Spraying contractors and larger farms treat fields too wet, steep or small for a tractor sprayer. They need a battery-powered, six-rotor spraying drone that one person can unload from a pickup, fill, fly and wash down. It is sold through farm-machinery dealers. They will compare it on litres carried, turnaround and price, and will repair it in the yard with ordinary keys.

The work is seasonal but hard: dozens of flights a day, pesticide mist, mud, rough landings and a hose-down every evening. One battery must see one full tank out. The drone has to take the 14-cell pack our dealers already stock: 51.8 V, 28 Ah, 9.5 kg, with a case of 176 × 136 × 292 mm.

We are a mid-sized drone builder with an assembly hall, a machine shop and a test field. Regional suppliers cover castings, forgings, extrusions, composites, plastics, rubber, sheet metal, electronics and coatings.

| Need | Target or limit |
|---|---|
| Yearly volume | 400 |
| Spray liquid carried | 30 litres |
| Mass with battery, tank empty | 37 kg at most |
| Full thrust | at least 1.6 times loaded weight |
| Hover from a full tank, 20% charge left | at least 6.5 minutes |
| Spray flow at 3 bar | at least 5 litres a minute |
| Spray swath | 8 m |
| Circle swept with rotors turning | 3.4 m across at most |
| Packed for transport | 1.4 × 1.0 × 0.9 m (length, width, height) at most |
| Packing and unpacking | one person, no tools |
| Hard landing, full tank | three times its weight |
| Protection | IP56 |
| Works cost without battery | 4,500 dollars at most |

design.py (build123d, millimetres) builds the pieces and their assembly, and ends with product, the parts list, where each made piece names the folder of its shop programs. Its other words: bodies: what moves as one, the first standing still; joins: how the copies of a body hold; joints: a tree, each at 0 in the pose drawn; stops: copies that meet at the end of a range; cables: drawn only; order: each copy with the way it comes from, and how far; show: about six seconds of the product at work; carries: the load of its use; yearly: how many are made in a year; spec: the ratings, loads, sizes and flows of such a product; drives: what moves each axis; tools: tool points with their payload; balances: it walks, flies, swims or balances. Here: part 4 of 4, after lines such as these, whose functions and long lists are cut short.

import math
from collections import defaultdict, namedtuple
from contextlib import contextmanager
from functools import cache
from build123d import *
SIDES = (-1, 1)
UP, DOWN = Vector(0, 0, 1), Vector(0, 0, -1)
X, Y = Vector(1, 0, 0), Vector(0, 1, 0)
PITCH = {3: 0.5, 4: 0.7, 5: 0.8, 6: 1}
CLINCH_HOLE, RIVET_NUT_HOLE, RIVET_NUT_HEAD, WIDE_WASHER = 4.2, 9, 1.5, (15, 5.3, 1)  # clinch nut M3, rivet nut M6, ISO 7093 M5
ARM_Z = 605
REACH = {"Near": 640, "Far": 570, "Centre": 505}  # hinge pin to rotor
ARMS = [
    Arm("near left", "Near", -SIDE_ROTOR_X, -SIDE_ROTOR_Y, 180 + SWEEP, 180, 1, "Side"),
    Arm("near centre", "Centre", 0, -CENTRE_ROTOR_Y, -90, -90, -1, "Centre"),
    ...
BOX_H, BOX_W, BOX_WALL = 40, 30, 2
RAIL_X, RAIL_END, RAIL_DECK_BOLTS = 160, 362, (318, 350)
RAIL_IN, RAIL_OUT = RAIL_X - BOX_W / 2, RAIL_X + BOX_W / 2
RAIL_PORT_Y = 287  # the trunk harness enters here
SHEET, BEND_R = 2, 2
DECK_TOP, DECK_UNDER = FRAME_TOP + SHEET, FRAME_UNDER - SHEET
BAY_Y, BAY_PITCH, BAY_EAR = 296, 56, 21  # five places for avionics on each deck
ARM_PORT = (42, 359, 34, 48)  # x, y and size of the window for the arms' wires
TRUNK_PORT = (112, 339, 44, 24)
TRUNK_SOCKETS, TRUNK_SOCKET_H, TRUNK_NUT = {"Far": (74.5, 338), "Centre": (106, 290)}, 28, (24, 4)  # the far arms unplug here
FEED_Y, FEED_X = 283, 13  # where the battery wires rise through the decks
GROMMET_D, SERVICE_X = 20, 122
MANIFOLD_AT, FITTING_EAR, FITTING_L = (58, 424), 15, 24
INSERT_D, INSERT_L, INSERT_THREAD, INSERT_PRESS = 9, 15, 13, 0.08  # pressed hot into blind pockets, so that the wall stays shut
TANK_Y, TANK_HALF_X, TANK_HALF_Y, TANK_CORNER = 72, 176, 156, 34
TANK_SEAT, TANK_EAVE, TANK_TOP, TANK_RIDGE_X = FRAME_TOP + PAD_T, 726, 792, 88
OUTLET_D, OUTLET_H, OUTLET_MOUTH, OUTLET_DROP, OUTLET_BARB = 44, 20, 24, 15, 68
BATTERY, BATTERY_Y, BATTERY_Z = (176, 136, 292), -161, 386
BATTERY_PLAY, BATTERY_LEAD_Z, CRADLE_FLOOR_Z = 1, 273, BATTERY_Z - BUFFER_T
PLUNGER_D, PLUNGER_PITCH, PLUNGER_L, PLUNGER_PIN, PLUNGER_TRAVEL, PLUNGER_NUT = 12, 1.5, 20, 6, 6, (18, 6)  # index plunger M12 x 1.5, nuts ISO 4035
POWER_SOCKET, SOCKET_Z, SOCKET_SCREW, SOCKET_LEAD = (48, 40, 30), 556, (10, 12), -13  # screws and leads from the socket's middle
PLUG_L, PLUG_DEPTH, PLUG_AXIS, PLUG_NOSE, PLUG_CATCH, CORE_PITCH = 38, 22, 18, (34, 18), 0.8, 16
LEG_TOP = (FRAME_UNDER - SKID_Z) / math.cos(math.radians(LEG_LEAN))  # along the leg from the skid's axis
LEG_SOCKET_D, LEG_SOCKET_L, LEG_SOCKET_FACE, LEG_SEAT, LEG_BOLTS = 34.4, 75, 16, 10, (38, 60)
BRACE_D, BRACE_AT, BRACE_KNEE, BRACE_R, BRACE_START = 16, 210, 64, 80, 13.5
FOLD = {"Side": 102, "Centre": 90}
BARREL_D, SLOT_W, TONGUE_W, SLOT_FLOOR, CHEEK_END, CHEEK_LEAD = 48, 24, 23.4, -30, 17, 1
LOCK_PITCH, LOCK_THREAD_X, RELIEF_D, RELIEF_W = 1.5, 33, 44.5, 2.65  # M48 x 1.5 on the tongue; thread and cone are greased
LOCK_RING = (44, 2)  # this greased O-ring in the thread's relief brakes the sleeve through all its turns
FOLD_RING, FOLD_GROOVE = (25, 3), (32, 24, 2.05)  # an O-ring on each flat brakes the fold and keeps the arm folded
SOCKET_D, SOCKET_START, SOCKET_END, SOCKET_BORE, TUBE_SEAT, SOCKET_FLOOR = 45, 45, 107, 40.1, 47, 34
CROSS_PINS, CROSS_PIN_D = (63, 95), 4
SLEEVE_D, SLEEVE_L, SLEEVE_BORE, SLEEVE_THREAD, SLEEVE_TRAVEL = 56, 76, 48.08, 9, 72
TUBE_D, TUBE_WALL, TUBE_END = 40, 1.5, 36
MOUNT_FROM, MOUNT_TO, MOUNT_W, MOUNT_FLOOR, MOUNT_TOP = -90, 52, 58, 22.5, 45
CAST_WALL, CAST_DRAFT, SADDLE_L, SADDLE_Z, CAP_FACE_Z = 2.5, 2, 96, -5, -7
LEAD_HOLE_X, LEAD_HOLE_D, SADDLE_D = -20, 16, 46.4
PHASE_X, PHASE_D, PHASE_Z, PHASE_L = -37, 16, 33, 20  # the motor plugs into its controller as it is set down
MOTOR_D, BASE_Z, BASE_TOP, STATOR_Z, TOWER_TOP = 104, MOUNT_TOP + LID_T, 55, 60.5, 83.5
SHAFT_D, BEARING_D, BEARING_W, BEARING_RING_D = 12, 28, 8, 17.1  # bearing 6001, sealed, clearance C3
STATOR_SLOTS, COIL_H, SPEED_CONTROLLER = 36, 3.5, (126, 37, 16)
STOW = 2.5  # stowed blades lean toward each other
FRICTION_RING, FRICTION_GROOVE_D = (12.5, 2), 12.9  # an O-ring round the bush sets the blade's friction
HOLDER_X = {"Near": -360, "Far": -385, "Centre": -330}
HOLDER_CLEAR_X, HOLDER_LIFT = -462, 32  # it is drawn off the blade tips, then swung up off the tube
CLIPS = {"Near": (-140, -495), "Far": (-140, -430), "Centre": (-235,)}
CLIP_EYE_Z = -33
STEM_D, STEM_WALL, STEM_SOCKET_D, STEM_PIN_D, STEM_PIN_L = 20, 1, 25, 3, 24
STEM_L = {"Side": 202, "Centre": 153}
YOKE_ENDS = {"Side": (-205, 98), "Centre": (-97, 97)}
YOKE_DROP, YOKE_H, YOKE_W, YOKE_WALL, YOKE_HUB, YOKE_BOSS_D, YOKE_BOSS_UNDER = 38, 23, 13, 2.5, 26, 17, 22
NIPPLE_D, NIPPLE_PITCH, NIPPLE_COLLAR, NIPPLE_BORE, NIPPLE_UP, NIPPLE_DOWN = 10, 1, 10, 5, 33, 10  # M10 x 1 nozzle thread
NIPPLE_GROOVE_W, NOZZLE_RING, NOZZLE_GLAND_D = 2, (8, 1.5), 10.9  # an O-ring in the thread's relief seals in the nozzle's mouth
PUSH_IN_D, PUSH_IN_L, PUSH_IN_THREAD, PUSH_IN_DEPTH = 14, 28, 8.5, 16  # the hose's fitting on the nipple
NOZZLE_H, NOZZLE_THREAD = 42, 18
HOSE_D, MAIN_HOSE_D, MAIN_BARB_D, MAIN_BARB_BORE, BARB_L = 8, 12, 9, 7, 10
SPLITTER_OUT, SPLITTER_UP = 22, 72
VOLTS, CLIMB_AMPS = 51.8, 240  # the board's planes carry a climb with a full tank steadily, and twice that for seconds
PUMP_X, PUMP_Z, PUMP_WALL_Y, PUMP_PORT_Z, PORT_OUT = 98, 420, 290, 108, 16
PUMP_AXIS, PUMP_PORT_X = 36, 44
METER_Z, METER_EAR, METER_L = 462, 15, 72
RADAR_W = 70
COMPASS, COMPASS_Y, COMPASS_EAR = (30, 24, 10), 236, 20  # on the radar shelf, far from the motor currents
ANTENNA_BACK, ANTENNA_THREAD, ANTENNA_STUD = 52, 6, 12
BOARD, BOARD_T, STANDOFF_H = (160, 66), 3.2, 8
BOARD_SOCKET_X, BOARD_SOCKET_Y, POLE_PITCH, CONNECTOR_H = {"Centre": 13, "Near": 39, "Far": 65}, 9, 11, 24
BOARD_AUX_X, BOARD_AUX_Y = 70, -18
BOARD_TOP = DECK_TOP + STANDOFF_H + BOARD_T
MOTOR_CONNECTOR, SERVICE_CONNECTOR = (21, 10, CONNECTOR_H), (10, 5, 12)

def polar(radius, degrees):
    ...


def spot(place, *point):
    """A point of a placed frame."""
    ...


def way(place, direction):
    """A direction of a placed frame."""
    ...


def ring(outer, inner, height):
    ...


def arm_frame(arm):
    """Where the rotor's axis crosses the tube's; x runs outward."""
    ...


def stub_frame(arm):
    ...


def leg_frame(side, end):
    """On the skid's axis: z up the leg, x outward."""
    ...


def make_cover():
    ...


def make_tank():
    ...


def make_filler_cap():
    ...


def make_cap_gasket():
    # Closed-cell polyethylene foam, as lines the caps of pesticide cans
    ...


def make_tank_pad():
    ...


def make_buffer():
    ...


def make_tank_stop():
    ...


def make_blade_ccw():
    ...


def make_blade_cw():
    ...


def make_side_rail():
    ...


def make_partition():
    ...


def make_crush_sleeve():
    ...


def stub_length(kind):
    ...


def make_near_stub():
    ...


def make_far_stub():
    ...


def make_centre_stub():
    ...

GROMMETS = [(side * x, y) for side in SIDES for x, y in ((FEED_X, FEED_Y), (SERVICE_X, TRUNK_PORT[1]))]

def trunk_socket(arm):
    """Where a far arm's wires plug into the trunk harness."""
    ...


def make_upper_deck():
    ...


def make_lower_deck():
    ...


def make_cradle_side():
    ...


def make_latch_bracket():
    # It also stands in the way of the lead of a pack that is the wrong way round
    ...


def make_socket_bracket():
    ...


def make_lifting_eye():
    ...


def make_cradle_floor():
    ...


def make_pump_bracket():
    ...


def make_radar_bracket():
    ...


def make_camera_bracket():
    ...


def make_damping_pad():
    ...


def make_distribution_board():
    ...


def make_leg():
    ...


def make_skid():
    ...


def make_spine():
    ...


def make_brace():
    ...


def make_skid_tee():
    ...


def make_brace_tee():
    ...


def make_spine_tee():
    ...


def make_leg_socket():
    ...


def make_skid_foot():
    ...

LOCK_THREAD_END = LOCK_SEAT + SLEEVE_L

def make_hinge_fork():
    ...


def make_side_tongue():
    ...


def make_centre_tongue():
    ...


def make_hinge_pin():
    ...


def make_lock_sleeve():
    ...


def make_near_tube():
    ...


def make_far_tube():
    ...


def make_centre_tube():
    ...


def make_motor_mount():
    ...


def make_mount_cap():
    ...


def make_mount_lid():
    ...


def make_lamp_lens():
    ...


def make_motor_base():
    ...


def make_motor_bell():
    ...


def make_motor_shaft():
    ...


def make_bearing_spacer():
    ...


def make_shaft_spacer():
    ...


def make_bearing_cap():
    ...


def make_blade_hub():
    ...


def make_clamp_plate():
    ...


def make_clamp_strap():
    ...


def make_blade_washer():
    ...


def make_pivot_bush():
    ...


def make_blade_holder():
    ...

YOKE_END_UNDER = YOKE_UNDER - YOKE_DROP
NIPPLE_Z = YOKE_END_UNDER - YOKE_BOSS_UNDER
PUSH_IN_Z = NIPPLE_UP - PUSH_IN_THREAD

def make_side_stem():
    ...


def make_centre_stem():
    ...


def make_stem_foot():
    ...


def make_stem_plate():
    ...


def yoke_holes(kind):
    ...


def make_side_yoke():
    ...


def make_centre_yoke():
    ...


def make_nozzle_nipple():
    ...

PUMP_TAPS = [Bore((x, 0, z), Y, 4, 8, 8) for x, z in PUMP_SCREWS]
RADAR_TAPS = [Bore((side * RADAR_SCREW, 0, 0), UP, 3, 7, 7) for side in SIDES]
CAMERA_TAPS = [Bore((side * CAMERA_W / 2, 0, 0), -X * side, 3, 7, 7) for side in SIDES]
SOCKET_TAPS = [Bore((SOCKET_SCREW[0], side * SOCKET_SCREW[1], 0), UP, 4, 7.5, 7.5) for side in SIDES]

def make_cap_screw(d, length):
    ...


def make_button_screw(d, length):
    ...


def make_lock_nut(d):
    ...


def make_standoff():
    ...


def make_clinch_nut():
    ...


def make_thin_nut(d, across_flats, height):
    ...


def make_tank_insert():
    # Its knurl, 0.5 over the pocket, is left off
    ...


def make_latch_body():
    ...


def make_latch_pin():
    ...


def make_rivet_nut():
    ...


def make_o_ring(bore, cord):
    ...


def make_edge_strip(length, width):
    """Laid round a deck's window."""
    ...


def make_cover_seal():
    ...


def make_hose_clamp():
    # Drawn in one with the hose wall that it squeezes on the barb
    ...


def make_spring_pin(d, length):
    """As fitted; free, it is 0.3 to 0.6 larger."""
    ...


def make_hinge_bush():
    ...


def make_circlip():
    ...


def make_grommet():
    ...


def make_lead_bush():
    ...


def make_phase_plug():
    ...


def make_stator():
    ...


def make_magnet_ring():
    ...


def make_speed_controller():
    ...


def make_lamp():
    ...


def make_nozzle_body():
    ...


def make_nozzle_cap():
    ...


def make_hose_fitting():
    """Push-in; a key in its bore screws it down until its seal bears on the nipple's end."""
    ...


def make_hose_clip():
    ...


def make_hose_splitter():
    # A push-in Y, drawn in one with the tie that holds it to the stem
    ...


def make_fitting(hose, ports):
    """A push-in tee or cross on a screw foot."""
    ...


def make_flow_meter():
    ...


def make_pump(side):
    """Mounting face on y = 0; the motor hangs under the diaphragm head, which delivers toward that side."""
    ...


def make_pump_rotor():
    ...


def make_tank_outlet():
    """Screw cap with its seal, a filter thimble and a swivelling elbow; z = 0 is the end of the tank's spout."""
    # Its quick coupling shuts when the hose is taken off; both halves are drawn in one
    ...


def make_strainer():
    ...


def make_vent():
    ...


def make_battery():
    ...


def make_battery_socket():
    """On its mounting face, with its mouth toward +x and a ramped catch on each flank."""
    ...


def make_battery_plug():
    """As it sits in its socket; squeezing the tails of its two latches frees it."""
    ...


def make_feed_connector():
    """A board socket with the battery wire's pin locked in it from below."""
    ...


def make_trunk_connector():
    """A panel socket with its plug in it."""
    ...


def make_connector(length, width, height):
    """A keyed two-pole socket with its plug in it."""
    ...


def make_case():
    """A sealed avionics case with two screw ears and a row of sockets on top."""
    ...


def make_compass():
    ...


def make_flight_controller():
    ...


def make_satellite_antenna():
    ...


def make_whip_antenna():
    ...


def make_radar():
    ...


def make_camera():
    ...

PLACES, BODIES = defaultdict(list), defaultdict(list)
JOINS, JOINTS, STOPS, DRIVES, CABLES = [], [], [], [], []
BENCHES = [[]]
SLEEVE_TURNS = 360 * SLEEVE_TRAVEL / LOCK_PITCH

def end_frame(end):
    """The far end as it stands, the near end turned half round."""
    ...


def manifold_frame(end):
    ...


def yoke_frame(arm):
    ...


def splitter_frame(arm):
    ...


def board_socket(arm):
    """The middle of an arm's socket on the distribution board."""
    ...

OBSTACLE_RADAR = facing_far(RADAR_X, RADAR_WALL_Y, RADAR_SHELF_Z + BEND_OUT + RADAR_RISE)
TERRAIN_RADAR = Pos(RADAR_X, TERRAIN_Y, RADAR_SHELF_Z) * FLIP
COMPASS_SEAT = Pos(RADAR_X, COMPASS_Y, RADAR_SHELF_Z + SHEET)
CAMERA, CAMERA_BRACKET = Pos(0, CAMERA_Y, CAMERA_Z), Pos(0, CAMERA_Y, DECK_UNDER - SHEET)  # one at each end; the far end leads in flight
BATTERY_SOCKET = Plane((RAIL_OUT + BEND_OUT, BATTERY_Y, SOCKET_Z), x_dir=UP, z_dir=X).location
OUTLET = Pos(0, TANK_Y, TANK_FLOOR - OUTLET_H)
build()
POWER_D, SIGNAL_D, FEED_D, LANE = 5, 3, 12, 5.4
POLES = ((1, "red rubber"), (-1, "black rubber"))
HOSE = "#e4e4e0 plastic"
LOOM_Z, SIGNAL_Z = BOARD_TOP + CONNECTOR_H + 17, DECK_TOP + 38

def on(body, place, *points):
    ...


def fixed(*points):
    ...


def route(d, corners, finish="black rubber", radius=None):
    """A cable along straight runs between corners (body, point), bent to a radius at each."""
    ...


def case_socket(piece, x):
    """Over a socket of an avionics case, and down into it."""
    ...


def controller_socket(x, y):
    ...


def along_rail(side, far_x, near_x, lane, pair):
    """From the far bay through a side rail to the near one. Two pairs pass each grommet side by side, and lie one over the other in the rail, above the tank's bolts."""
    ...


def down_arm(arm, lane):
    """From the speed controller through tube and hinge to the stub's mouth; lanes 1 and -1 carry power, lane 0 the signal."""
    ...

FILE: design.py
def wire_arm(arm):
    here, body = arm_frame(arm), f"{arm.name} arm"
    side, end = math.copysign(1, arm.x or arm.y), math.copysign(1, arm.y)
    port_x, port_y = ARM_PORT[:2]
    for lane, colour in POLES:
        path = down_arm(arm, lane)
        x, y, z = path[-1][1]
        pole = board_socket(arm) + Vector(-lane * POLE_PITCH / 2, 0, CONNECTOR_H)
        shift = lane * LANE / 2
        if arm.kind == "Centre":
            rise = (side * (port_x + shift), end * (port_y - 15))
            path += fixed((x, end * 302, z), (rise[0], end * 302, z), (*rise, z))
        else:
            rise = (side * (port_x + shift), y - end * 4)
            path += fixed((*rise, z))
        if end > 0:
            # A far arm's wires end at their socket, and the trunk goes on from under it.
            x, y = trunk_socket(arm)
            x, z = x - side * shift, ARM_Z - shift
            route(POWER_D, path + fixed((*rise, LOOM_Z - 10), (x, y, LOOM_Z - 4), (x, y, DECK_TOP + TRUNK_SOCKET_H)), colour)
            if arm.kind == "Centre":
                rise, path = (side * (TRUNK_PORT[0] + shift), -TRUNK_PORT[1]), fixed((x, RAIL_PORT_Y + LANE / 2, DECK_TOP))
            else:
                rise, path = (x, -y), fixed((x, y, DECK_TOP), (x, y, z))
            path += along_rail(side, x, rise[0], -lane, 1 if arm.kind == "Centre" or side < 0 else -1) + fixed((*rise, z))
        route(POWER_D, path + fixed((*rise, LOOM_Z - 6), (pole.X, pole.Y, LOOM_Z), pole), colour)
    path = down_arm(arm, 0)
    x, y, z = path[-1][1]
    if arm.kind == "Centre":
        rise = (side * (port_x - 11), end * (port_y - 18))
        path += fixed((x, end * 308, z), (rise[0], end * 308, z))
    else:
        rise = (side * (port_x - 11), y - end * 5)
    slot = 0 if arm.kind == "Centre" else side
    path += fixed((*rise, z), (*rise, SIGNAL_Z))
    route(SIGNAL_D, path + (controller_socket(slot * 8, 22) if end > 0 else fixed((-2 * BAY_PITCH + 10 + slot * 5, -330, SIGNAL_Z))
            + case_socket("Bus hub", 10 + slot * 5)))
    for x, y in (polar(3.2, angle) for angle in (0, 120, 240)):
        route(POWER_D, on(body, here, (PHASE_X + x, y, PHASE_Z + PHASE_L), (PHASE_X + x, y, STATOR_Z - COIL_H)))
    route(2, on(body, here, (LEAD_HOLE_X + 5.5, 0, MOUNT_FLOOR + CAST_WALL), (LEAD_HOLE_X + 5.5, 0, 7), (TUBE_END, 0, 7)))


def wire_supply():
    lead_z, plug = BATTERY_Z + BATTERY_LEAD_Z, spot(BATTERY_SOCKET, POWER_SOCKET[0] / 2 + PLUG_L, 0, PLUG_AXIS)
    for lane, d in ((-1, FEED_D), (0, SIGNAL_D), (1, FEED_D)):
        y = BATTERY_Y + lane * CORE_PITCH / 2
        route(d, fixed((BATTERY[0] / 2 + 8, y, lead_z), (plug.X, y, lead_z), (plug.X, y, plug.Z)), radius=3.2 * FEED_D)
    for lane, colour in POLES:
        x, y, z = spot(BATTERY_SOCKET, SOCKET_LEAD, lane * CORE_PITCH / 2, 0)
        beside, low = SERVICE_X + lane * CORE_PITCH / 2, z - (1 + lane) * CORE_PITCH / 2
        route(FEED_D, fixed((x, y, z), (beside, y, z), (beside, -FEED_Y, low), (-lane * FEED_X, -FEED_Y, low), (-lane * FEED_X, -FEED_Y, BOARD_TOP - BOARD_T - 3)), colour)
    aux_y, aux_z = -BAY_Y - BOARD_AUX_Y, BOARD_TOP + SERVICE_CONNECTOR[2]
    route(4, fixed((BOARD_AUX_X, aux_y, aux_z), (BOARD_AUX_X, aux_y, SIGNAL_Z)) + case_socket("Power module", -10))
    route(4, case_socket("Power module", 10)[::-1] + fixed((2 * BAY_PITCH + 10, -258, SIGNAL_Z), (-2 * BAY_PITCH, -258, SIGNAL_Z)) + case_socket("Bus hub", 0))
    trunks = ((-1, 12, case_socket("Spray controller", 12), fixed((-BOARD_AUX_X, aux_y, SIGNAL_Z), (-BOARD_AUX_X, aux_y, aux_z))),
              (1, -10, controller_socket(-16, 22), case_socket("Bus hub", -8)))
    for lane, shift, far, near in trunks:
        x, y, z = shift - TRUNK_PORT[0], TRUNK_PORT[1] + 5, ARM_Z + lane * LANE / 2
        route(4, far[::-1] + fixed((x, y, SIGNAL_Z), (x, y, z)) + along_rail(-1, x, x, lane, -1) + fixed((x, -y, z), (x, -y, SIGNAL_Z)) + near)


def wire_sensors():
    def up_grommet(side, end, dx, dy, z=DECK_UNDER - 14):
        at = (side * SERVICE_X + dx, end * GROMMETS[1][1] + dy)
        return fixed((*at, z), (*at, SIGNAL_Z))

    for end, socket in ((-1, case_socket("Bus hub", -16)), (1, controller_socket(16, 4))):
        route(SIGNAL_D, on("frame", end_frame(end) * CAMERA, (12, -23, 0), (12, -44, 0), (12, -44, 42)) + up_grommet(end, end, -4, 0) + socket)
    data = spot(BATTERY_SOCKET, SOCKET_LEAD + 10, 0, 0)
    route(SIGNAL_D, fixed(data, (SERVICE_X, data.Y, data.Z)) + up_grommet(1, -1, 0, 0, data.Z) + case_socket("Power module", 0))
    pump_top, pump_y = PUMP_Z + 134, PUMP_WALL_Y + PUMP_AXIS + 24
    for side in SIDES:
        across = pump_y + 12 + 2 * side
        route(SIGNAL_D, fixed((side * PUMP_X, pump_y, pump_top), (side * PUMP_X, across, pump_top), (-SERVICE_X - 3 * side, across, pump_top))
              + up_grommet(-1, 1, -3 * side, 1, pump_top) + case_socket("Spray controller", -13 - 3 * side))
    meter_y = PUMP_WALL_Y + 26.4
    route(SIGNAL_D, fixed((0, meter_y, METER_Z), (0, meter_y + 17, METER_Z), (0, meter_y + 17, DECK_UNDER - 16))
            + up_grommet(-1, 1, 0, -3, DECK_UNDER - 16) + case_socket("Spray controller", -4))
    leg, clear = leg_frame(1, 1), LEG_SOCKET_FACE + 12
    tails = [on("frame", radar, (0, -RADAR_W / 2 - 8, 7), (0, -RADAR_W / 2 - 24, 7)) for radar in (OBSTACLE_RADAR, TERRAIN_RADAR)]
    tails = [tail + fixed(tail[1][1] + X * 70) for tail in tails] + [on("frame", COMPASS_SEAT, (COMPASS[0] / 2, -8, 6), (70, -8, 6))]
    for shift, tail in zip((-4, 4, 0), tails):
        route(SIGNAL_D, tail + on("frame", leg, (shift - 22, clear + 4, BRACE_AT + 10), (shift, 15, BRACE_AT + 70), (shift, 15, LEG_TOP - 130))
              + fixed((RAIL_X + shift, GROMMETS[1][1] + shift, DECK_UNDER - 28)) + up_grommet(1, 1, 0, shift, DECK_UNDER - 24) + controller_socket(16, 14 + shift))
    for piece, x, socket in (("Receiver", 14, (-16, -20)), ("Satellite unit", -14, (16, -20)), ("Spray controller", 4, (-8, -24))):
        route(SIGNAL_D, case_socket(piece, x)[::-1] + controller_socket(*socket))
    for arm in (arm for arm in ARMS if arm.kind == "Far"):
        side, x = math.copysign(1, arm.x), stub_length("Far") - ANTENNA_BACK
        for face, piece in ((1, "Satellite unit"), (-1, "Receiver")):
            lead = on("frame", stub_frame(arm), (x, 0, face * (BOX_H / 2 - 4)), (x, 0, face * 6), (x - 40, side * 7, face * 6),
                    (-14 + 2 * face, side * 7, face * 6),
                      (-14 + 2 * face, side * 7, SIGNAL_Z - ARM_Z))
            route(2, lead + case_socket(piece, side * 5))


def lay_hoses():
    port_y, port_z, drain_z = PUMP_WALL_Y + PORT_OUT, PUMP_Z + PUMP_PORT_Z, OUTLET.position.Z - OUTLET_DROP
    barb = METER_L / 2 - BARB_L
    route(MAIN_HOSE_D, fixed((0, TANK_Y + OUTLET_BARB - BARB_L, drain_z), (0, port_y - 60, drain_z), (0, port_y, drain_z + 90), (0, port_y, METER_Z - barb)), HOSE, 90)
    route(MAIN_HOSE_D, fixed((0, port_y, METER_Z + barb), (0, port_y, port_z - 8)), HOSE)
    for side in SIDES:
        route(MAIN_HOSE_D, fixed((side * 8, port_y, port_z), (side * (PUMP_X - PUMP_PORT_X + 12), port_y, port_z)), HOSE)
    outlet_x, run_z = PUMP_X + PUMP_PORT_X, DECK_UNDER - PORT_OUT
    inlets = {end: on("frame", manifold_frame(end), (0, -62, PORT_OUT), (0, -8, PORT_OUT)) for end in SIDES}
    route(HOSE_D, fixed((outlet_x - 12, port_y, port_z), (outlet_x + 30, port_y, port_z), (outlet_x + 30, MANIFOLD_AT[1] - 62, run_z - 6)) + inlets[1], HOSE)
    route(HOSE_D, fixed((12 - outlet_x, port_y, port_z), (-RAIL_OUT - 17, port_y, port_z), (-RAIL_OUT - 14, 240, run_z),
            (-RAIL_OUT - 14, 62 - MANIFOLD_AT[1], run_z - 4)) + inlets[-1], HOSE)
    for arm in (arm for arm in ARMS if arm.bracket):
        here, body, splitter = arm_frame(arm), f"{arm.name} arm", splitter_frame(arm)
        manifold = spot(manifold_frame(math.copysign(1, arm.y)), 0, 0, PORT_OUT)
        port = X * math.copysign(1, arm.x) if arm.x else -Y
        path = fixed(manifold + port * 8, manifold + port * 60)
        path += on("frame", here, (-REACH[arm.kind] - 30, 0, -46)) if arm.x else on(body, here, (HOLDER_X["Centre"] - 40, 0, -42))
        clips = sorted(CLIPS[arm.kind])
        for x in clips:
            path += on(body, here, (x - 30, 0, CLIP_EYE_Z), (x + 30, 0, CLIP_EYE_Z))
            path += on(body, here, ((x + clips[-1]) / 2, 0, CLIP_EYE_Z - 32)) if x != clips[-1] else []
        route(HOSE_D, path + on(body, splitter, (0, SPLITTER_OUT, STEM_L[arm.bracket] / 2), (0, SPLITTER_OUT, 26), (0, SPLITTER_OUT, 10)), HOSE, 160)
        for x in YOKE_ENDS[arm.bracket]:
            branch = math.copysign(7, x * way(splitter, X).dot(way(yoke_frame(arm), X)))
            route(HOSE_D, on(body, splitter, (branch, SPLITTER_OUT, -8), (branch, SPLITTER_OUT, -40))
                  + on(body, yoke_frame(arm), (x, 0, YOKE_END_UNDER + YOKE_H + 30), (x, 0, NIPPLE_Z + PUSH_IN_Z + PUSH_IN_L - PUSH_IN_DEPTH)), HOSE)


for each in ARMS:
    wire_arm(each)
wire_supply()
wire_sensors()
lay_hoses()


# ======== Assembly ========

if __name__ == "__main__":
    def copies(name, piece):
        return [place * piece for place in PLACES[name]]

    assembly = Compound(children=[
        *copies("Side rail", make_side_rail()),  # Side rail
        *copies("Partition", make_partition()),  # Partition
        *copies("Near stub", make_near_stub()),  # Near stub
        *copies("Far stub", make_far_stub()),  # Far stub
        *copies("Centre stub", make_centre_stub()),  # Centre stub
        *copies("Upper deck", make_upper_deck()),  # Upper deck
        *copies("Leg", make_leg()),  # Leg
        *copies("Skid", make_skid()),  # Skid
        *copies("Spine", make_spine()),  # Spine
        *copies("Brace", make_brace()),  # Brace
        *copies("Side tongue", make_side_tongue()),  # Side tongue
        *copies("Centre tongue", make_centre_tongue()),  # Centre tongue
        *copies("Near tube", make_near_tube()),  # Near tube
        *copies("Far tube", make_far_tube()),  # Far tube
        *copies("Centre tube", make_centre_tube()),  # Centre tube
        *copies("Motor base", make_motor_base()),  # Motor base
        *copies("Motor bell", make_motor_bell()),  # Motor bell
        *copies("Bearing cap", make_bearing_cap()),  # Bearing cap
        *copies("Blade hub", make_blade_hub()),  # Blade hub
        *copies("Clamp plate", make_clamp_plate()),  # Clamp plate
        *copies("Clamp strap", make_clamp_strap()),  # Clamp strap
        *copies("Side stem", make_side_stem()),  # Side stem
        *copies("Centre stem", make_centre_stem()),  # Centre stem
        *copies("Stem plate", make_stem_plate()),  # Stem plate
        *copies("Hinge fork", make_hinge_fork()),  # Hinge fork
        *copies("Lock sleeve", make_lock_sleeve()),  # Lock sleeve
        *copies("Bearing spacer", make_bearing_spacer()),  # Bearing spacer
        *copies("Shaft spacer", make_shaft_spacer()),  # Shaft spacer
        *copies("Lower deck", make_lower_deck()),  # Lower deck
        *copies("Cradle side", make_cradle_side()),  # Cradle side
        *copies("Cradle floor", make_cradle_floor()),  # Cradle floor
        *copies("Pump bracket", make_pump_bracket()),  # Pump bracket
        *copies("Radar bracket", make_radar_bracket()),  # Radar bracket
        *copies("Camera bracket", make_camera_bracket()),  # Camera bracket
        *copies("Latch bracket", make_latch_bracket()),  # Latch bracket
        *copies("Socket bracket", make_socket_bracket()),  # Socket bracket
        *copies("Lifting eye", make_lifting_eye()),  # Lifting eye
        *copies("Motor mount", make_motor_mount()),  # Motor mount
        *copies("Mount cap", make_mount_cap()),  # Mount cap
        *copies("Mount lid", make_mount_lid()),  # Mount lid
        *copies("Motor shaft", make_motor_shaft()),  # Motor shaft
        *copies("Nozzle nipple", make_nozzle_nipple()),  # Nozzle nipple
        *copies("Leg socket", make_leg_socket()),  # Leg socket
        *copies("Skid tee", make_skid_tee()),  # Skid tee
        *copies("Brace tee", make_brace_tee()),  # Brace tee
        *copies("Spine tee", make_spine_tee()),  # Spine tee
        *copies("Stem foot", make_stem_foot()),  # Stem foot
        *copies("Side yoke", make_side_yoke()),  # Side yoke
        *copies("Centre yoke", make_centre_yoke()),  # Centre yoke
        *copies("Blade CCW", make_blade_ccw()),  # Blade CCW
        *copies("Blade CW", make_blade_cw()),  # Blade CW
        *copies("Cover", make_cover()),  # Cover
        *copies("Tank", make_tank()),  # Tank
        *copies("Filler cap", make_filler_cap()),  # Filler cap
        *copies("Lamp lens", make_lamp_lens()),  # Lamp lens
        *copies("Blade washer", make_blade_washer()),  # Blade washer
        *copies("Skid foot", make_skid_foot()),  # Skid foot
        *copies("Tank pad", make_tank_pad()),  # Tank pad
        *copies("Cap gasket", make_cap_gasket()),  # Cap gasket
        *copies("Blade holder", make_blade_holder()),  # Blade holder
        *copies("Damping pad", make_damping_pad()),  # Damping pad
        *copies("Buffer", make_buffer()),  # Buffer
        *copies("Tank stop", make_tank_stop()),  # Tank stop
        *copies("Crush sleeve", make_crush_sleeve()),  # Crush sleeve
        *copies("Pivot bush", make_pivot_bush()),  # Pivot bush
        *copies("Hinge pin", make_hinge_pin()),  # Hinge pin
        *copies("Distribution board", make_distribution_board()),  # Distribution board
        *copies("Stator", make_stator()),  # Stator
        *copies("Magnet ring", make_magnet_ring()),  # Magnet ring
        *copies("Bearing outer ring", ring(BEARING_D, BEARING_RING_D + 0.1, BEARING_W)),  # Bearing outer ring
        *copies("Bearing inner ring", ring(BEARING_RING_D, SHAFT_D, BEARING_W)),  # Bearing inner ring
        *copies("Speed controller", make_speed_controller()),  # Speed controller
        *copies("Lamp", make_lamp()),  # Lamp
        *copies("Left pump", make_pump(-1)),  # Left pump
        *copies("Right pump", make_pump(1)),  # Right pump
        *copies("Pump rotor", make_pump_rotor()),  # Pump rotor
        *copies("Flow meter", make_flow_meter()),  # Flow meter
        *copies("Suction tee", make_fitting(MAIN_HOSE_D, (X, -X, -Y))),  # Suction tee
        *copies("Hose tee", make_fitting(HOSE_D, (X, -X, -Y))),  # Hose tee
        *copies("Hose cross", make_fitting(HOSE_D, (X, -X, Y, -Y))),  # Hose cross
        *copies("Hose splitter", make_hose_splitter()),  # Hose splitter
        *copies("Hose clip", make_hose_clip()),  # Hose clip
        *copies("Hose fitting", make_hose_fitting()),  # Hose fitting
        *copies("Nozzle body", make_nozzle_body()),  # Nozzle body
        *copies("Nozzle cap", make_nozzle_cap()),  # Nozzle cap
        *copies("Tank outlet", make_tank_outlet()),  # Tank outlet
        *copies("Strainer", make_strainer()),  # Strainer
        *copies("Vent", make_vent()),  # Vent
        *copies("Battery", make_battery()),  # Battery
        *copies("Battery socket", make_battery_socket()),  # Battery socket
        *copies("Battery plug", make_battery_plug()),  # Battery plug
        *copies("Motor connector", make_connector(*MOTOR_CONNECTOR)),  # Motor connector
        *copies("Service connector", make_connector(*SERVICE_CONNECTOR)),  # Service connector
        *copies("Feed connector", make_feed_connector()),  # Feed connector
        *copies("Trunk connector", make_trunk_connector()),  # Trunk connector
        *copies("Trunk nut", make_thin_nut(GROMMET_D, *TRUNK_NUT)),  # Trunk nut
        *copies("Phase plug", make_phase_plug()),  # Phase plug
        *copies("Flight controller", make_flight_controller()),  # Flight controller
        *copies("Power module", make_case()),  # Power module
        *copies("Bus hub", make_case()),  # Bus hub
        *copies("Receiver", make_case()),  # Receiver
        *copies("Satellite unit", make_case()),  # Satellite unit
        *copies("Spray controller", make_case()),  # Spray controller
        *copies("Satellite antenna", make_satellite_antenna()),  # Satellite antenna
        *copies("Whip antenna", make_whip_antenna()),  # Whip antenna
        *copies("Obstacle radar", make_radar()),  # Obstacle radar
        *copies("Terrain radar", make_radar()),  # Terrain radar
        *copies("Camera", make_camera()),  # Camera
        *copies("Compass", make_compass()),  # Compass
        *copies("Lock ring", make_o_ring(*LOCK_RING)),  # Lock ring
        *copies("Friction ring", make_o_ring(*FRICTION_RING)),  # Friction ring
        *copies("Fold ring", make_o_ring(*FOLD_RING)),  # Fold ring
        *copies("Nozzle ring", make_o_ring(*NOZZLE_RING)),  # Nozzle ring
        *copies("Cover seal", make_cover_seal()),  # Cover seal
        *copies("Arm port strip", make_edge_strip(*ARM_PORT[2:])),  # Arm port strip
        *copies("Trunk port strip", make_edge_strip(*TRUNK_PORT[2:])),  # Trunk port strip
        *copies("Hose clamp", make_hose_clamp()),  # Hose clamp
        *copies("Clinch nut", make_clinch_nut()),  # Clinch nut
        *copies("Tank insert", make_tank_insert()),  # Tank insert
        *copies("Latch body", make_latch_body()),  # Latch body
        *copies("Latch pin", make_latch_pin()),  # Latch pin
        *copies("Latch nut", make_thin_nut(PLUNGER_D, *PLUNGER_NUT)),  # Latch nut
        *copies("Rivet nut", make_rivet_nut()),  # Rivet nut
        *copies("Wide washer", ring(*WIDE_WASHER)),  # Wide washer
        *copies("Hinge bush", make_hinge_bush()),  # Hinge bush
        *copies("Socket pin", make_spring_pin(CROSS_PIN_D, SOCKET_D)),  # Socket pin
        *copies("Stem pin", make_spring_pin(STEM_PIN_D, STEM_PIN_L)),  # Stem pin
        *copies("Circlip", make_circlip()),  # Circlip
        *copies("Grommet", make_grommet()),  # Grommet
        *copies("Lead bush", make_lead_bush()),  # Lead bush
        *copies("Standoff", make_standoff()),  # Standoff
        *copies("Screw M4x8", make_cap_screw(4, 8)),  # Screw M4x8
        *copies("Screw M3x8", make_cap_screw(3, 8)),  # Screw M3x8
        *copies("Bolt M5x55", make_cap_screw(5, 55)),  # Bolt M5x55
        *copies("Bolt M5x60", make_cap_screw(5, 60)),  # Bolt M5x60
        *copies("Lock nut M5", make_lock_nut(5)),  # Lock nut M5
        *copies("Button screw M3x6", make_button_screw(3, 6)),  # Button screw M3x6
        *copies("Button screw M4x10", make_button_screw(4, 10)),  # Button screw M4x10
        *copies("Lock nut M3", make_lock_nut(3)),  # Lock nut M3
        *copies("Bolt M5x50", make_cap_screw(5, 50)),  # Bolt M5x50
        *copies("Screw M3x14", make_cap_screw(3, 14)),  # Screw M3x14
        *copies("Bolt M4x30", make_cap_screw(4, 30)),  # Bolt M4x30
        *copies("Lock nut M4", make_lock_nut(4)),  # Lock nut M4
        *copies("Bolt M4x40", make_cap_screw(4, 40)),  # Bolt M4x40
        *copies("Bolt M4x25", make_cap_screw(4, 25)),  # Bolt M4x25
        *copies("Screw M4x20", make_cap_screw(4, 20)),  # Screw M4x20
        *copies("Screw M4x35", make_cap_screw(4, 35)),  # Screw M4x35
        *copies("Screw M3x10", make_cap_screw(3, 10)),  # Screw M3x10
        *copies("Screw M4x12", make_cap_screw(4, 12)),  # Screw M4x12
        *copies("Screw M6x30", make_cap_screw(6, 30)),  # Screw M6x30
    ])


def made(material, finish, *names, **words):
    return {name: {"folder": name.lower().replace(" ", "_"), "material": material, "finish": finish, **words} for name in names}


def bought(name, material, finish, grams, **words):
    return {"bought": name, "material": material, "finish": finish, "grams": grams, **words}


def thread(male, d, pitch, start, end, place=Location()):
    return {"male": male, "d": d, "pitch": pitch, "from": spot(place, 0, 0, start), "to": spot(place, 0, 0, end)}


def tapped(bores):
    return [{"male": False, "d": b.d, "pitch": b.pitch or PITCH[b.d], "from": Vector(b.at), "to": Vector(b.at) + b.along * b.tapped} for b in bores if b.tapped]


ALLOY, SHEET_ALLOY, NYLON = "aluminium 6061-T6", "aluminium 5052-H32", "PA6-GF30"
ANODISED, BLACK, YELLOW = "black anodised", "black plastic", "#f2e600 plastic"
MOTOR = "frameless brushless outrunner motor 9620, 100 KV, 36N42P, 52 V, 5 kW peak, coated windings"
PUMP = "diaphragm pump 5 L/min with brushless motor 52 V 60 W and driver, push-in ports 12 in and 8 out"
PACK = "lithium battery pack 14S 51.8 V 28 Ah with fuse, BMS protection, thermistor and CAN data lead"
PLUNGER = "index plunger M12x1.5, pin 6, travel 6, no rest position"
ROTOR_THRUST = 220  # newtons at full throttle: 1.9 times the loaded weight over six rotors

PIECES = {
    **made(ALLOY, ANODISED, "Side rail", "Partition", "Near stub", "Far stub", "Centre stub", "Upper deck", "Leg", "Skid", "Spine", "Brace", "Hinge fork",
           "Near tube", "Far tube", "Centre tube", "Motor base", "Motor bell", "Bearing cap", "Blade hub", "Clamp plate", "Clamp strap", "Side stem", "Centre stem", "Stem plate"),
    **made(ALLOY, ANODISED, "Side tongue", "Centre tongue", threads=[thread(True, BARREL_D, LOCK_PITCH, LOCK_THREAD_X, LOCK_THREAD_END)]),
    **made(ALLOY, ANODISED, "Lock sleeve", threads=[thread(False, BARREL_D, LOCK_PITCH, SLEEVE_L - SLEEVE_THREAD, SLEEVE_L)]),
    **made(ALLOY, "aluminium", "Bearing spacer", "Shaft spacer"),
    **made(SHEET_ALLOY, ANODISED, "Lower deck", "Cradle side", "Cradle floor", "Pump bracket", "Radar bracket", "Camera bracket", "Tank stop", "Latch bracket", "Socket bracket", "Lifting eye"),
    **made("aluminium 7075-T6", ANODISED, "Crush sleeve", "Pivot bush"),
    **made("aluminium A380", "black paint", "Motor mount", "Mount cap", "Mount lid"),
    **made("stainless steel 420", "stainless steel", "Motor shaft", "Hinge pin"),
    **made("brass C360", "brass", "Nozzle nipple", threads=[thread(True, NIPPLE_D, NIPPLE_PITCH, NIPPLE_GROOVE_W, NIPPLE_UP),
                                                           thread(True, NIPPLE_D, NIPPLE_PITCH, -NIPPLE_COLLAR - NIPPLE_GROOVE_W,
                                                                   -NIPPLE_COLLAR - NIPPLE_DOWN)]),
    **made(NYLON, BLACK, "Leg socket", "Skid tee", "Brace tee", "Spine tee", "Stem foot"),
    **made(NYLON, BLACK, "Side yoke", threads=tapped(yoke_holes("Side"))),
    **made(NYLON, BLACK, "Centre yoke", threads=tapped(yoke_holes("Centre"))),
    **made(NYLON, "#38383c plastic", "Blade CCW", "Blade CW"),
    **made("ASA", YELLOW, "Cover"),
    **made("HDPE", "#e6e6ea plastic", "Tank"),
    **made("PP", BLACK, "Filler cap"),
    **made("PC", "clear", "Lamp lens"),
    **made("acetal (POM)", BLACK, "Blade washer"),
    **made("rubber EPDM", "black rubber", "Skid foot", "Tank pad", "Buffer"),
    **made("foam", "black foam", "Blade holder", "Damping pad", "Cap gasket"),
    **made("FR4", "black plastic", "Distribution board"),
    "Stator": bought(MOTOR, "copper on silicon steel", "copper", 630),
    "Magnet ring": bought(MOTOR, "steel and neodymium", "black paint", 230),
    "Bearing outer ring": {"bought": "BEARING 6001"},
    "Bearing inner ring": {"bought": "BEARING 6001"},
    "Speed controller": bought("potted brushless speed controller 14S 120 A", "circuit board in epoxy", "dark green plastic", 130),
    "Lamp": bought("LED navigation lamp module 12 V 1 W", "aluminium", "white plastic", 10),
    **dict.fromkeys(("Left pump", "Right pump"), bought(PUMP, "PP and aluminium", BLACK, 300, threads=tapped(PUMP_TAPS))),
    "Pump rotor": bought(PUMP, "steel", "steel", 90),
    "Flow meter": bought("turbine flow meter 5 V, 0.3 to 10 L/min, brass barbs", "acetal", "white plastic", 55),
    "Suction tee": bought("push-in tee 12 mm with screw foot", "PBT", BLACK, 28),
    "Hose tee": bought("push-in tee 8 mm with screw foot", "PBT", BLACK, 18),
    "Hose cross": bought("push-in cross 8 mm with screw foot", "PBT", BLACK, 22),
    "Hose splitter": bought("push-in Y 8 mm with clip for 20 mm tube", "PBT", BLACK, 15),
    "Hose clip": bought("hose clip for 40 mm tube and 8 mm hose", "PA6", BLACK, 3, flexible=True),
    "Hose fitting": bought("push-in fitting 8 mm, female M10 x 1 with FKM face seal, 10 bar", "acetal", BLACK, 5, threads=[thread(False, NIPPLE_D, NIPPLE_PITCH, 0, PUSH_IN_THREAD)]),
    "Nozzle body": bought("nozzle body M10 x 1 with anti-drip diaphragm", "acetal", BLACK, 32,
                          threads=[thread(False, NIPPLE_D, NIPPLE_PITCH, 0, -NIPPLE_DOWN - 1), thread(True, NOZZLE_THREAD, 1.5, -NOZZLE_H, -NOZZLE_H - 8)]),
    "Nozzle cap": bought("nozzle cap with ceramic flat-fan tip 110-015 and FKM seal", "acetal", YELLOW, 9, threads=[thread(False, NOZZLE_THREAD, 1.5, 0, -8)]),
    "Tank outlet": bought("screw-on tank outlet 48 x 5 with filter, FKM seal, swivel elbow and self-sealing quick coupling for 12 mm hose", "PP", BLACK, 48),
    "Hose clamp": bought("one-ear hose clamp 12 mm", "stainless steel", "stainless steel", 2),
    "Strainer": bought("filler strainer basket 68 mm", "PP", "white plastic", 12),
    "Vent": bought("push-in tank breather 6 mm", "silicone", "grey rubber", 1),
    "Battery": bought(PACK, "lithium cells in a PC case", "#e4e4e0 plastic", 9500),
    "Battery socket": bought("sealed anti-spark panel socket, two-pole with data pins, 300 A, 600 A for 30 s", "PA6", BLACK, 85, threads=tapped(SOCKET_TAPS)),
    "Battery plug": bought("sealed anti-spark cable plug with two latches, two-pole with data pins, 300 A, 600 A for 30 s", "PA6", BLACK, 75),
    "Latch body": bought(PLUNGER, "steel", "zinc steel", 16, threads=[thread(True, PLUNGER_D, PLUNGER_PITCH, -1, -PLUNGER_L)]),
    "Latch pin": bought(PLUNGER, "steel", BLACK, 16),
    "Latch nut": {"bought": f"ISO4035 M{PLUNGER_D}x{PLUNGER_PITCH}", "finish": "stainless steel"},
    "Feed connector": bought("sealed 8 mm board socket with locking crimp pin for 35 mm2, 300 A, 600 A for 30 s", "copper", BLACK, 22),
    "Trunk connector": bought("sealed M20 panel socket with bayonet plug, two-pole, 90 A, crimped contacts", "PA6", BLACK, 26, threads=[thread(True, GROMMET_D, 1, 0, -SHEET - 5)]),
    "Trunk nut": bought("panel nut M20 x 1", "PA6", BLACK, 1, threads=[thread(False, GROMMET_D, 1, 0, TRUNK_NUT[1])]),
    "Phase plug": bought("sealed three-pole motor plug, 120 A", "PA6", BLACK, 10),
    "Motor connector": bought("sealed board socket with latching plug, two-pole, 90 A, crimped contacts", "PA6", "orange plastic", 15),
    "Service connector": bought("sealed board socket with latching plug, two-pole, 15 A", "PA6", "orange plastic", 2),
    "Flight controller": bought("agricultural flight controller 12 V 5 W with IMU and barometer", "aluminium", "dark grey paint", 90),
    "Power module": bought("power module 52 V to 12 V, 5 A, with voltage sensing and battery CAN input", "aluminium", "dark grey paint", 45),
    "Bus hub": bought("CAN bus hub 12 V", "ABS", "dark grey plastic", 30),
    "Receiver": bought("radio and video receiver 2.4 GHz, 12 V 3 W", "aluminium", "dark grey paint", 40),
    "Satellite unit": bought("dual-antenna satellite receiver, 12 V 2 W", "aluminium", "dark grey paint", 45),
    "Spray controller": bought("spray controller 52 V 5 A for two pumps and a flow meter", "ABS", "dark grey plastic", 35),
    "Satellite antenna": bought("satellite antenna, hollow M6 stud", "ASA", BLACK, 18, threads=[thread(True, ANTENNA_THREAD, 1, 0, -ANTENNA_STUD)]),
    "Whip antenna": bought("whip antenna 2.4 GHz, hollow M6 stud", "ABS", BLACK, 10, threads=[thread(True, ANTENNA_THREAD, 1, 0, -ANTENNA_STUD)]),
    "Obstacle radar": bought("obstacle radar 24 GHz, 12 V 2 W", "ABS", "dark grey plastic", 95, threads=tapped(RADAR_TAPS)),
    "Terrain radar": bought("terrain radar 24 GHz, 12 V 2 W", "ABS", BLACK, 95, threads=tapped(RADAR_TAPS)),
    "Camera": bought("flight camera with two lamps, 12 V 6 W", "aluminium", BLACK, 90, threads=tapped(CAMERA_TAPS)),
    "Compass": bought("sealed CAN compass 12 V 0.3 W", "ABS", BLACK, 12),
    **{name: {"bought": "ORING {}x{}".format(*size), "material": "rubber FKM"}
       for name, size in (("Lock ring", LOCK_RING), ("Friction ring", FRICTION_RING), ("Fold ring", FOLD_RING), ("Nozzle ring", NOZZLE_RING))},
    "Cover seal": bought("self-adhesive closed-cell EPDM foam tape 8 x 3, cut to length", "foam", "black foam", 1.2),
    **dict.fromkeys(("Arm port strip", "Trunk port strip"), bought("rubber grommet strip for a 2 mm panel, cut to length", "rubber EPDM", "black rubber", 1.5)),
    "Clinch nut": {"bought": "CLINCH M3", "finish": "stainless steel"},
    "Tank insert": bought("blind knurled heat-set insert M5 x 15 for a 9 mm hole", "brass", "brass", 6, threads=[thread(False, 5, PITCH[5], 0, -INSERT_THREAD)]),
    "Rivet nut": bought("blind rivet nut M6, flat head, sheet 0.5-3, steel", "steel", "zinc steel", 4, threads=[thread(False, ANTENNA_THREAD, 1, -4.5, -11)], set=True),
    "Wide washer": bought("large or penny washer ISO7093 M5, 15 x 1, zinc steel", "steel", "zinc steel", 1.2),
    "Hinge bush": bought("flanged composite bush 8 x 10 x 5.5, flange 15", "mild steel strip with sintered bronze and PTFE lining", "tin-plated steel", 1.9),
    "Socket pin": bought("slotted spring pin ISO 8752 4 x 45, stainless", "stainless spring steel", "stainless steel", 2.7, flexible=True),
    "Stem pin": bought("slotted spring pin ISO 8752 3 x 24, stainless", "stainless spring steel", "stainless steel", 0.8, flexible=True),
    "Circlip": bought("shaft circlip DIN 471 12 x 1, groove 11.5 x 1.1", "spring steel", "blackened spring steel", 0.5),
    "Grommet": bought("rubber grommet for a 20 mm hole, 20 x 15, 2 mm panel", "rubber", "black rubber", 2, flexible=True),
    "Lead bush": bought("push-in rubber cable grommet for a 16 mm hole", "rubber", "black rubber", 1),
    "Standoff": bought("brass board pillar M3, 8 high, stud and socket", "brass", "brass", 1.8,
                       threads=[thread(True, 3, 0.5, 0, -6), thread(False, 3, 0.5, STANDOFF_H, 2)]),
    # Screws without a lock nut are set with medium thread locker; the lens screws have a dry nylon patch.
    **{name: {"bought": f"{standard} {name.split()[-1]}", "finish": "stainless steel"} for name in PLACES
       for kind, standard in (("Screw M", "ISO4762"), ("Bolt M", "ISO4762"), ("Button screw M", "ISO7380"),
               ("Lock nut M", "ISO10511")) if name.startswith(kind)},
}


def every(part, value, kinds=tuple(REACH)):
    """The same move for one joint of each arm."""
    return {f"{arm.name} {part}": value for arm in ARMS if arm.kind in kinds}


def blades(angle):
    return every("blade a", angle) | every("blade b", angle)


product = {
    "name": "Six-rotor 30 litre spraying drone",
    "yearly": 400,
    "pieces": PIECES,
    "bodies": BODIES,
    "joins": JOINS,
    "joints": JOINTS,
    "stops": STOPS,
    "drives": DRIVES,
    "tools": [{"on": "Tank-1", "at": [0, TANK_Y, 500], "payload_kg": 30}],
    "balances": True,
    # Supply rails
    #   51.8 V, 180 A hovering, 480 A for seconds: battery with its own fuse, latched anti-spark plug (the isolator; the stop key is on the handset),
    #   two 35 mm2 wires, feed connectors, distribution board.
    #   51.8 V, 3 A: fuse F2, twin lead in the left rail, spray controller.
    #   12 V, 5 A: fuse F1, power module, bus hub, bus trunk in the left rail, flight controller.
    # Loads and sensors
    #   Rotor motors: three 6 mm2 phase leads and a plug from a 120 A speed controller, which draws 30 A hovering and 80 A at most. It has two 6 mm2
    #   silicone wires from its own 80 A fuse and 90 A socket (the far arms by way of a trunk connector), and a bus lead from the hub (near arms)
    #   or the flight controller (far arms). It also feeds the arm's lamp. There are no brakes or encoders.
    #   Battery: its BMS reports current, charge, cell voltages and temperature through the plug's data pins and the power module to the bus.
    #   Pumps and flow meter: one multi-core lead each from the spray controller.
    #   Rear camera: lead from the hub. Front camera, radars, compass, receiver, satellite unit, spray controller: bus leads from the flight controller.
    #   Antennas: coaxial leads from the receiver and the satellite unit.
    # The trunk's crimped contacts pass the grommets and then click into their housings. Braided sleeves on the wires are left out
    "cables": CABLES,
    "order": BENCHES[0],
    "show": [
        {"move": {f"{arm.name} holder.slide": HOLDER_X[arm.kind] - HOLDER_CLEAR_X for arm in ARMS}, "seconds": 0.3},
        {"move": every("holder.turn", HOLDER_LIFT) | blades(90 + STOW), "seconds": 1},
        {"move": every("rotor", 1440) | {"left pump": 2160, "right pump": 2160}, "seconds": 3, "steady": True},
        {"move": every("holder.turn", 0) | blades(0), "seconds": 0.8},
        {"move": every("holder.slide", 0), "seconds": 0.3},
        {"move": every("lock", SLEEVE_TURNS), "seconds": 0.5},
        {"move": every("fold", FOLD["Side"], ["Near"]) | every("fold", FOLD["Centre"], ["Centre"]), "seconds": 1},
        {"move": every("fold", 95, ["Far"]), "seconds": 0.8},  # they lie outside the folded near arms
    ],
    "carries": [{"on": ["Tank-1"], "newtons": 300}],
    "spec": {
        "grams": 37000,
        "volts": VOLTS,
        "ip": 56,  # by potting, sealed cases and connectors, and the board's coat; the covers only shed water
        "flows": [
            {"of": "water", "bar": 0.05, "in": [0, TANK_Y, TANK_SEAT], "out": spot(OUTLET, 0, OUTLET_BARB - 2, -OUTLET_DROP), "bore": 6},
            {"of": "water", "bar": 5, "in": spot(PLACES["Nozzle nipple"][0], 0, 0, NIPPLE_UP - 1), "out": spot(PLACES["Nozzle cap"][0], 0, 0, -26), "bore": 1},
        ],
        "loads": [{"on": f"Motor base-{n}", "newtons": ROTOR_THRUST, "way": UP, "at": spot(arm_frame(arm), 0, 0, BASE_TOP)} for n, arm in enumerate(ARMS, 1)],
    },
}
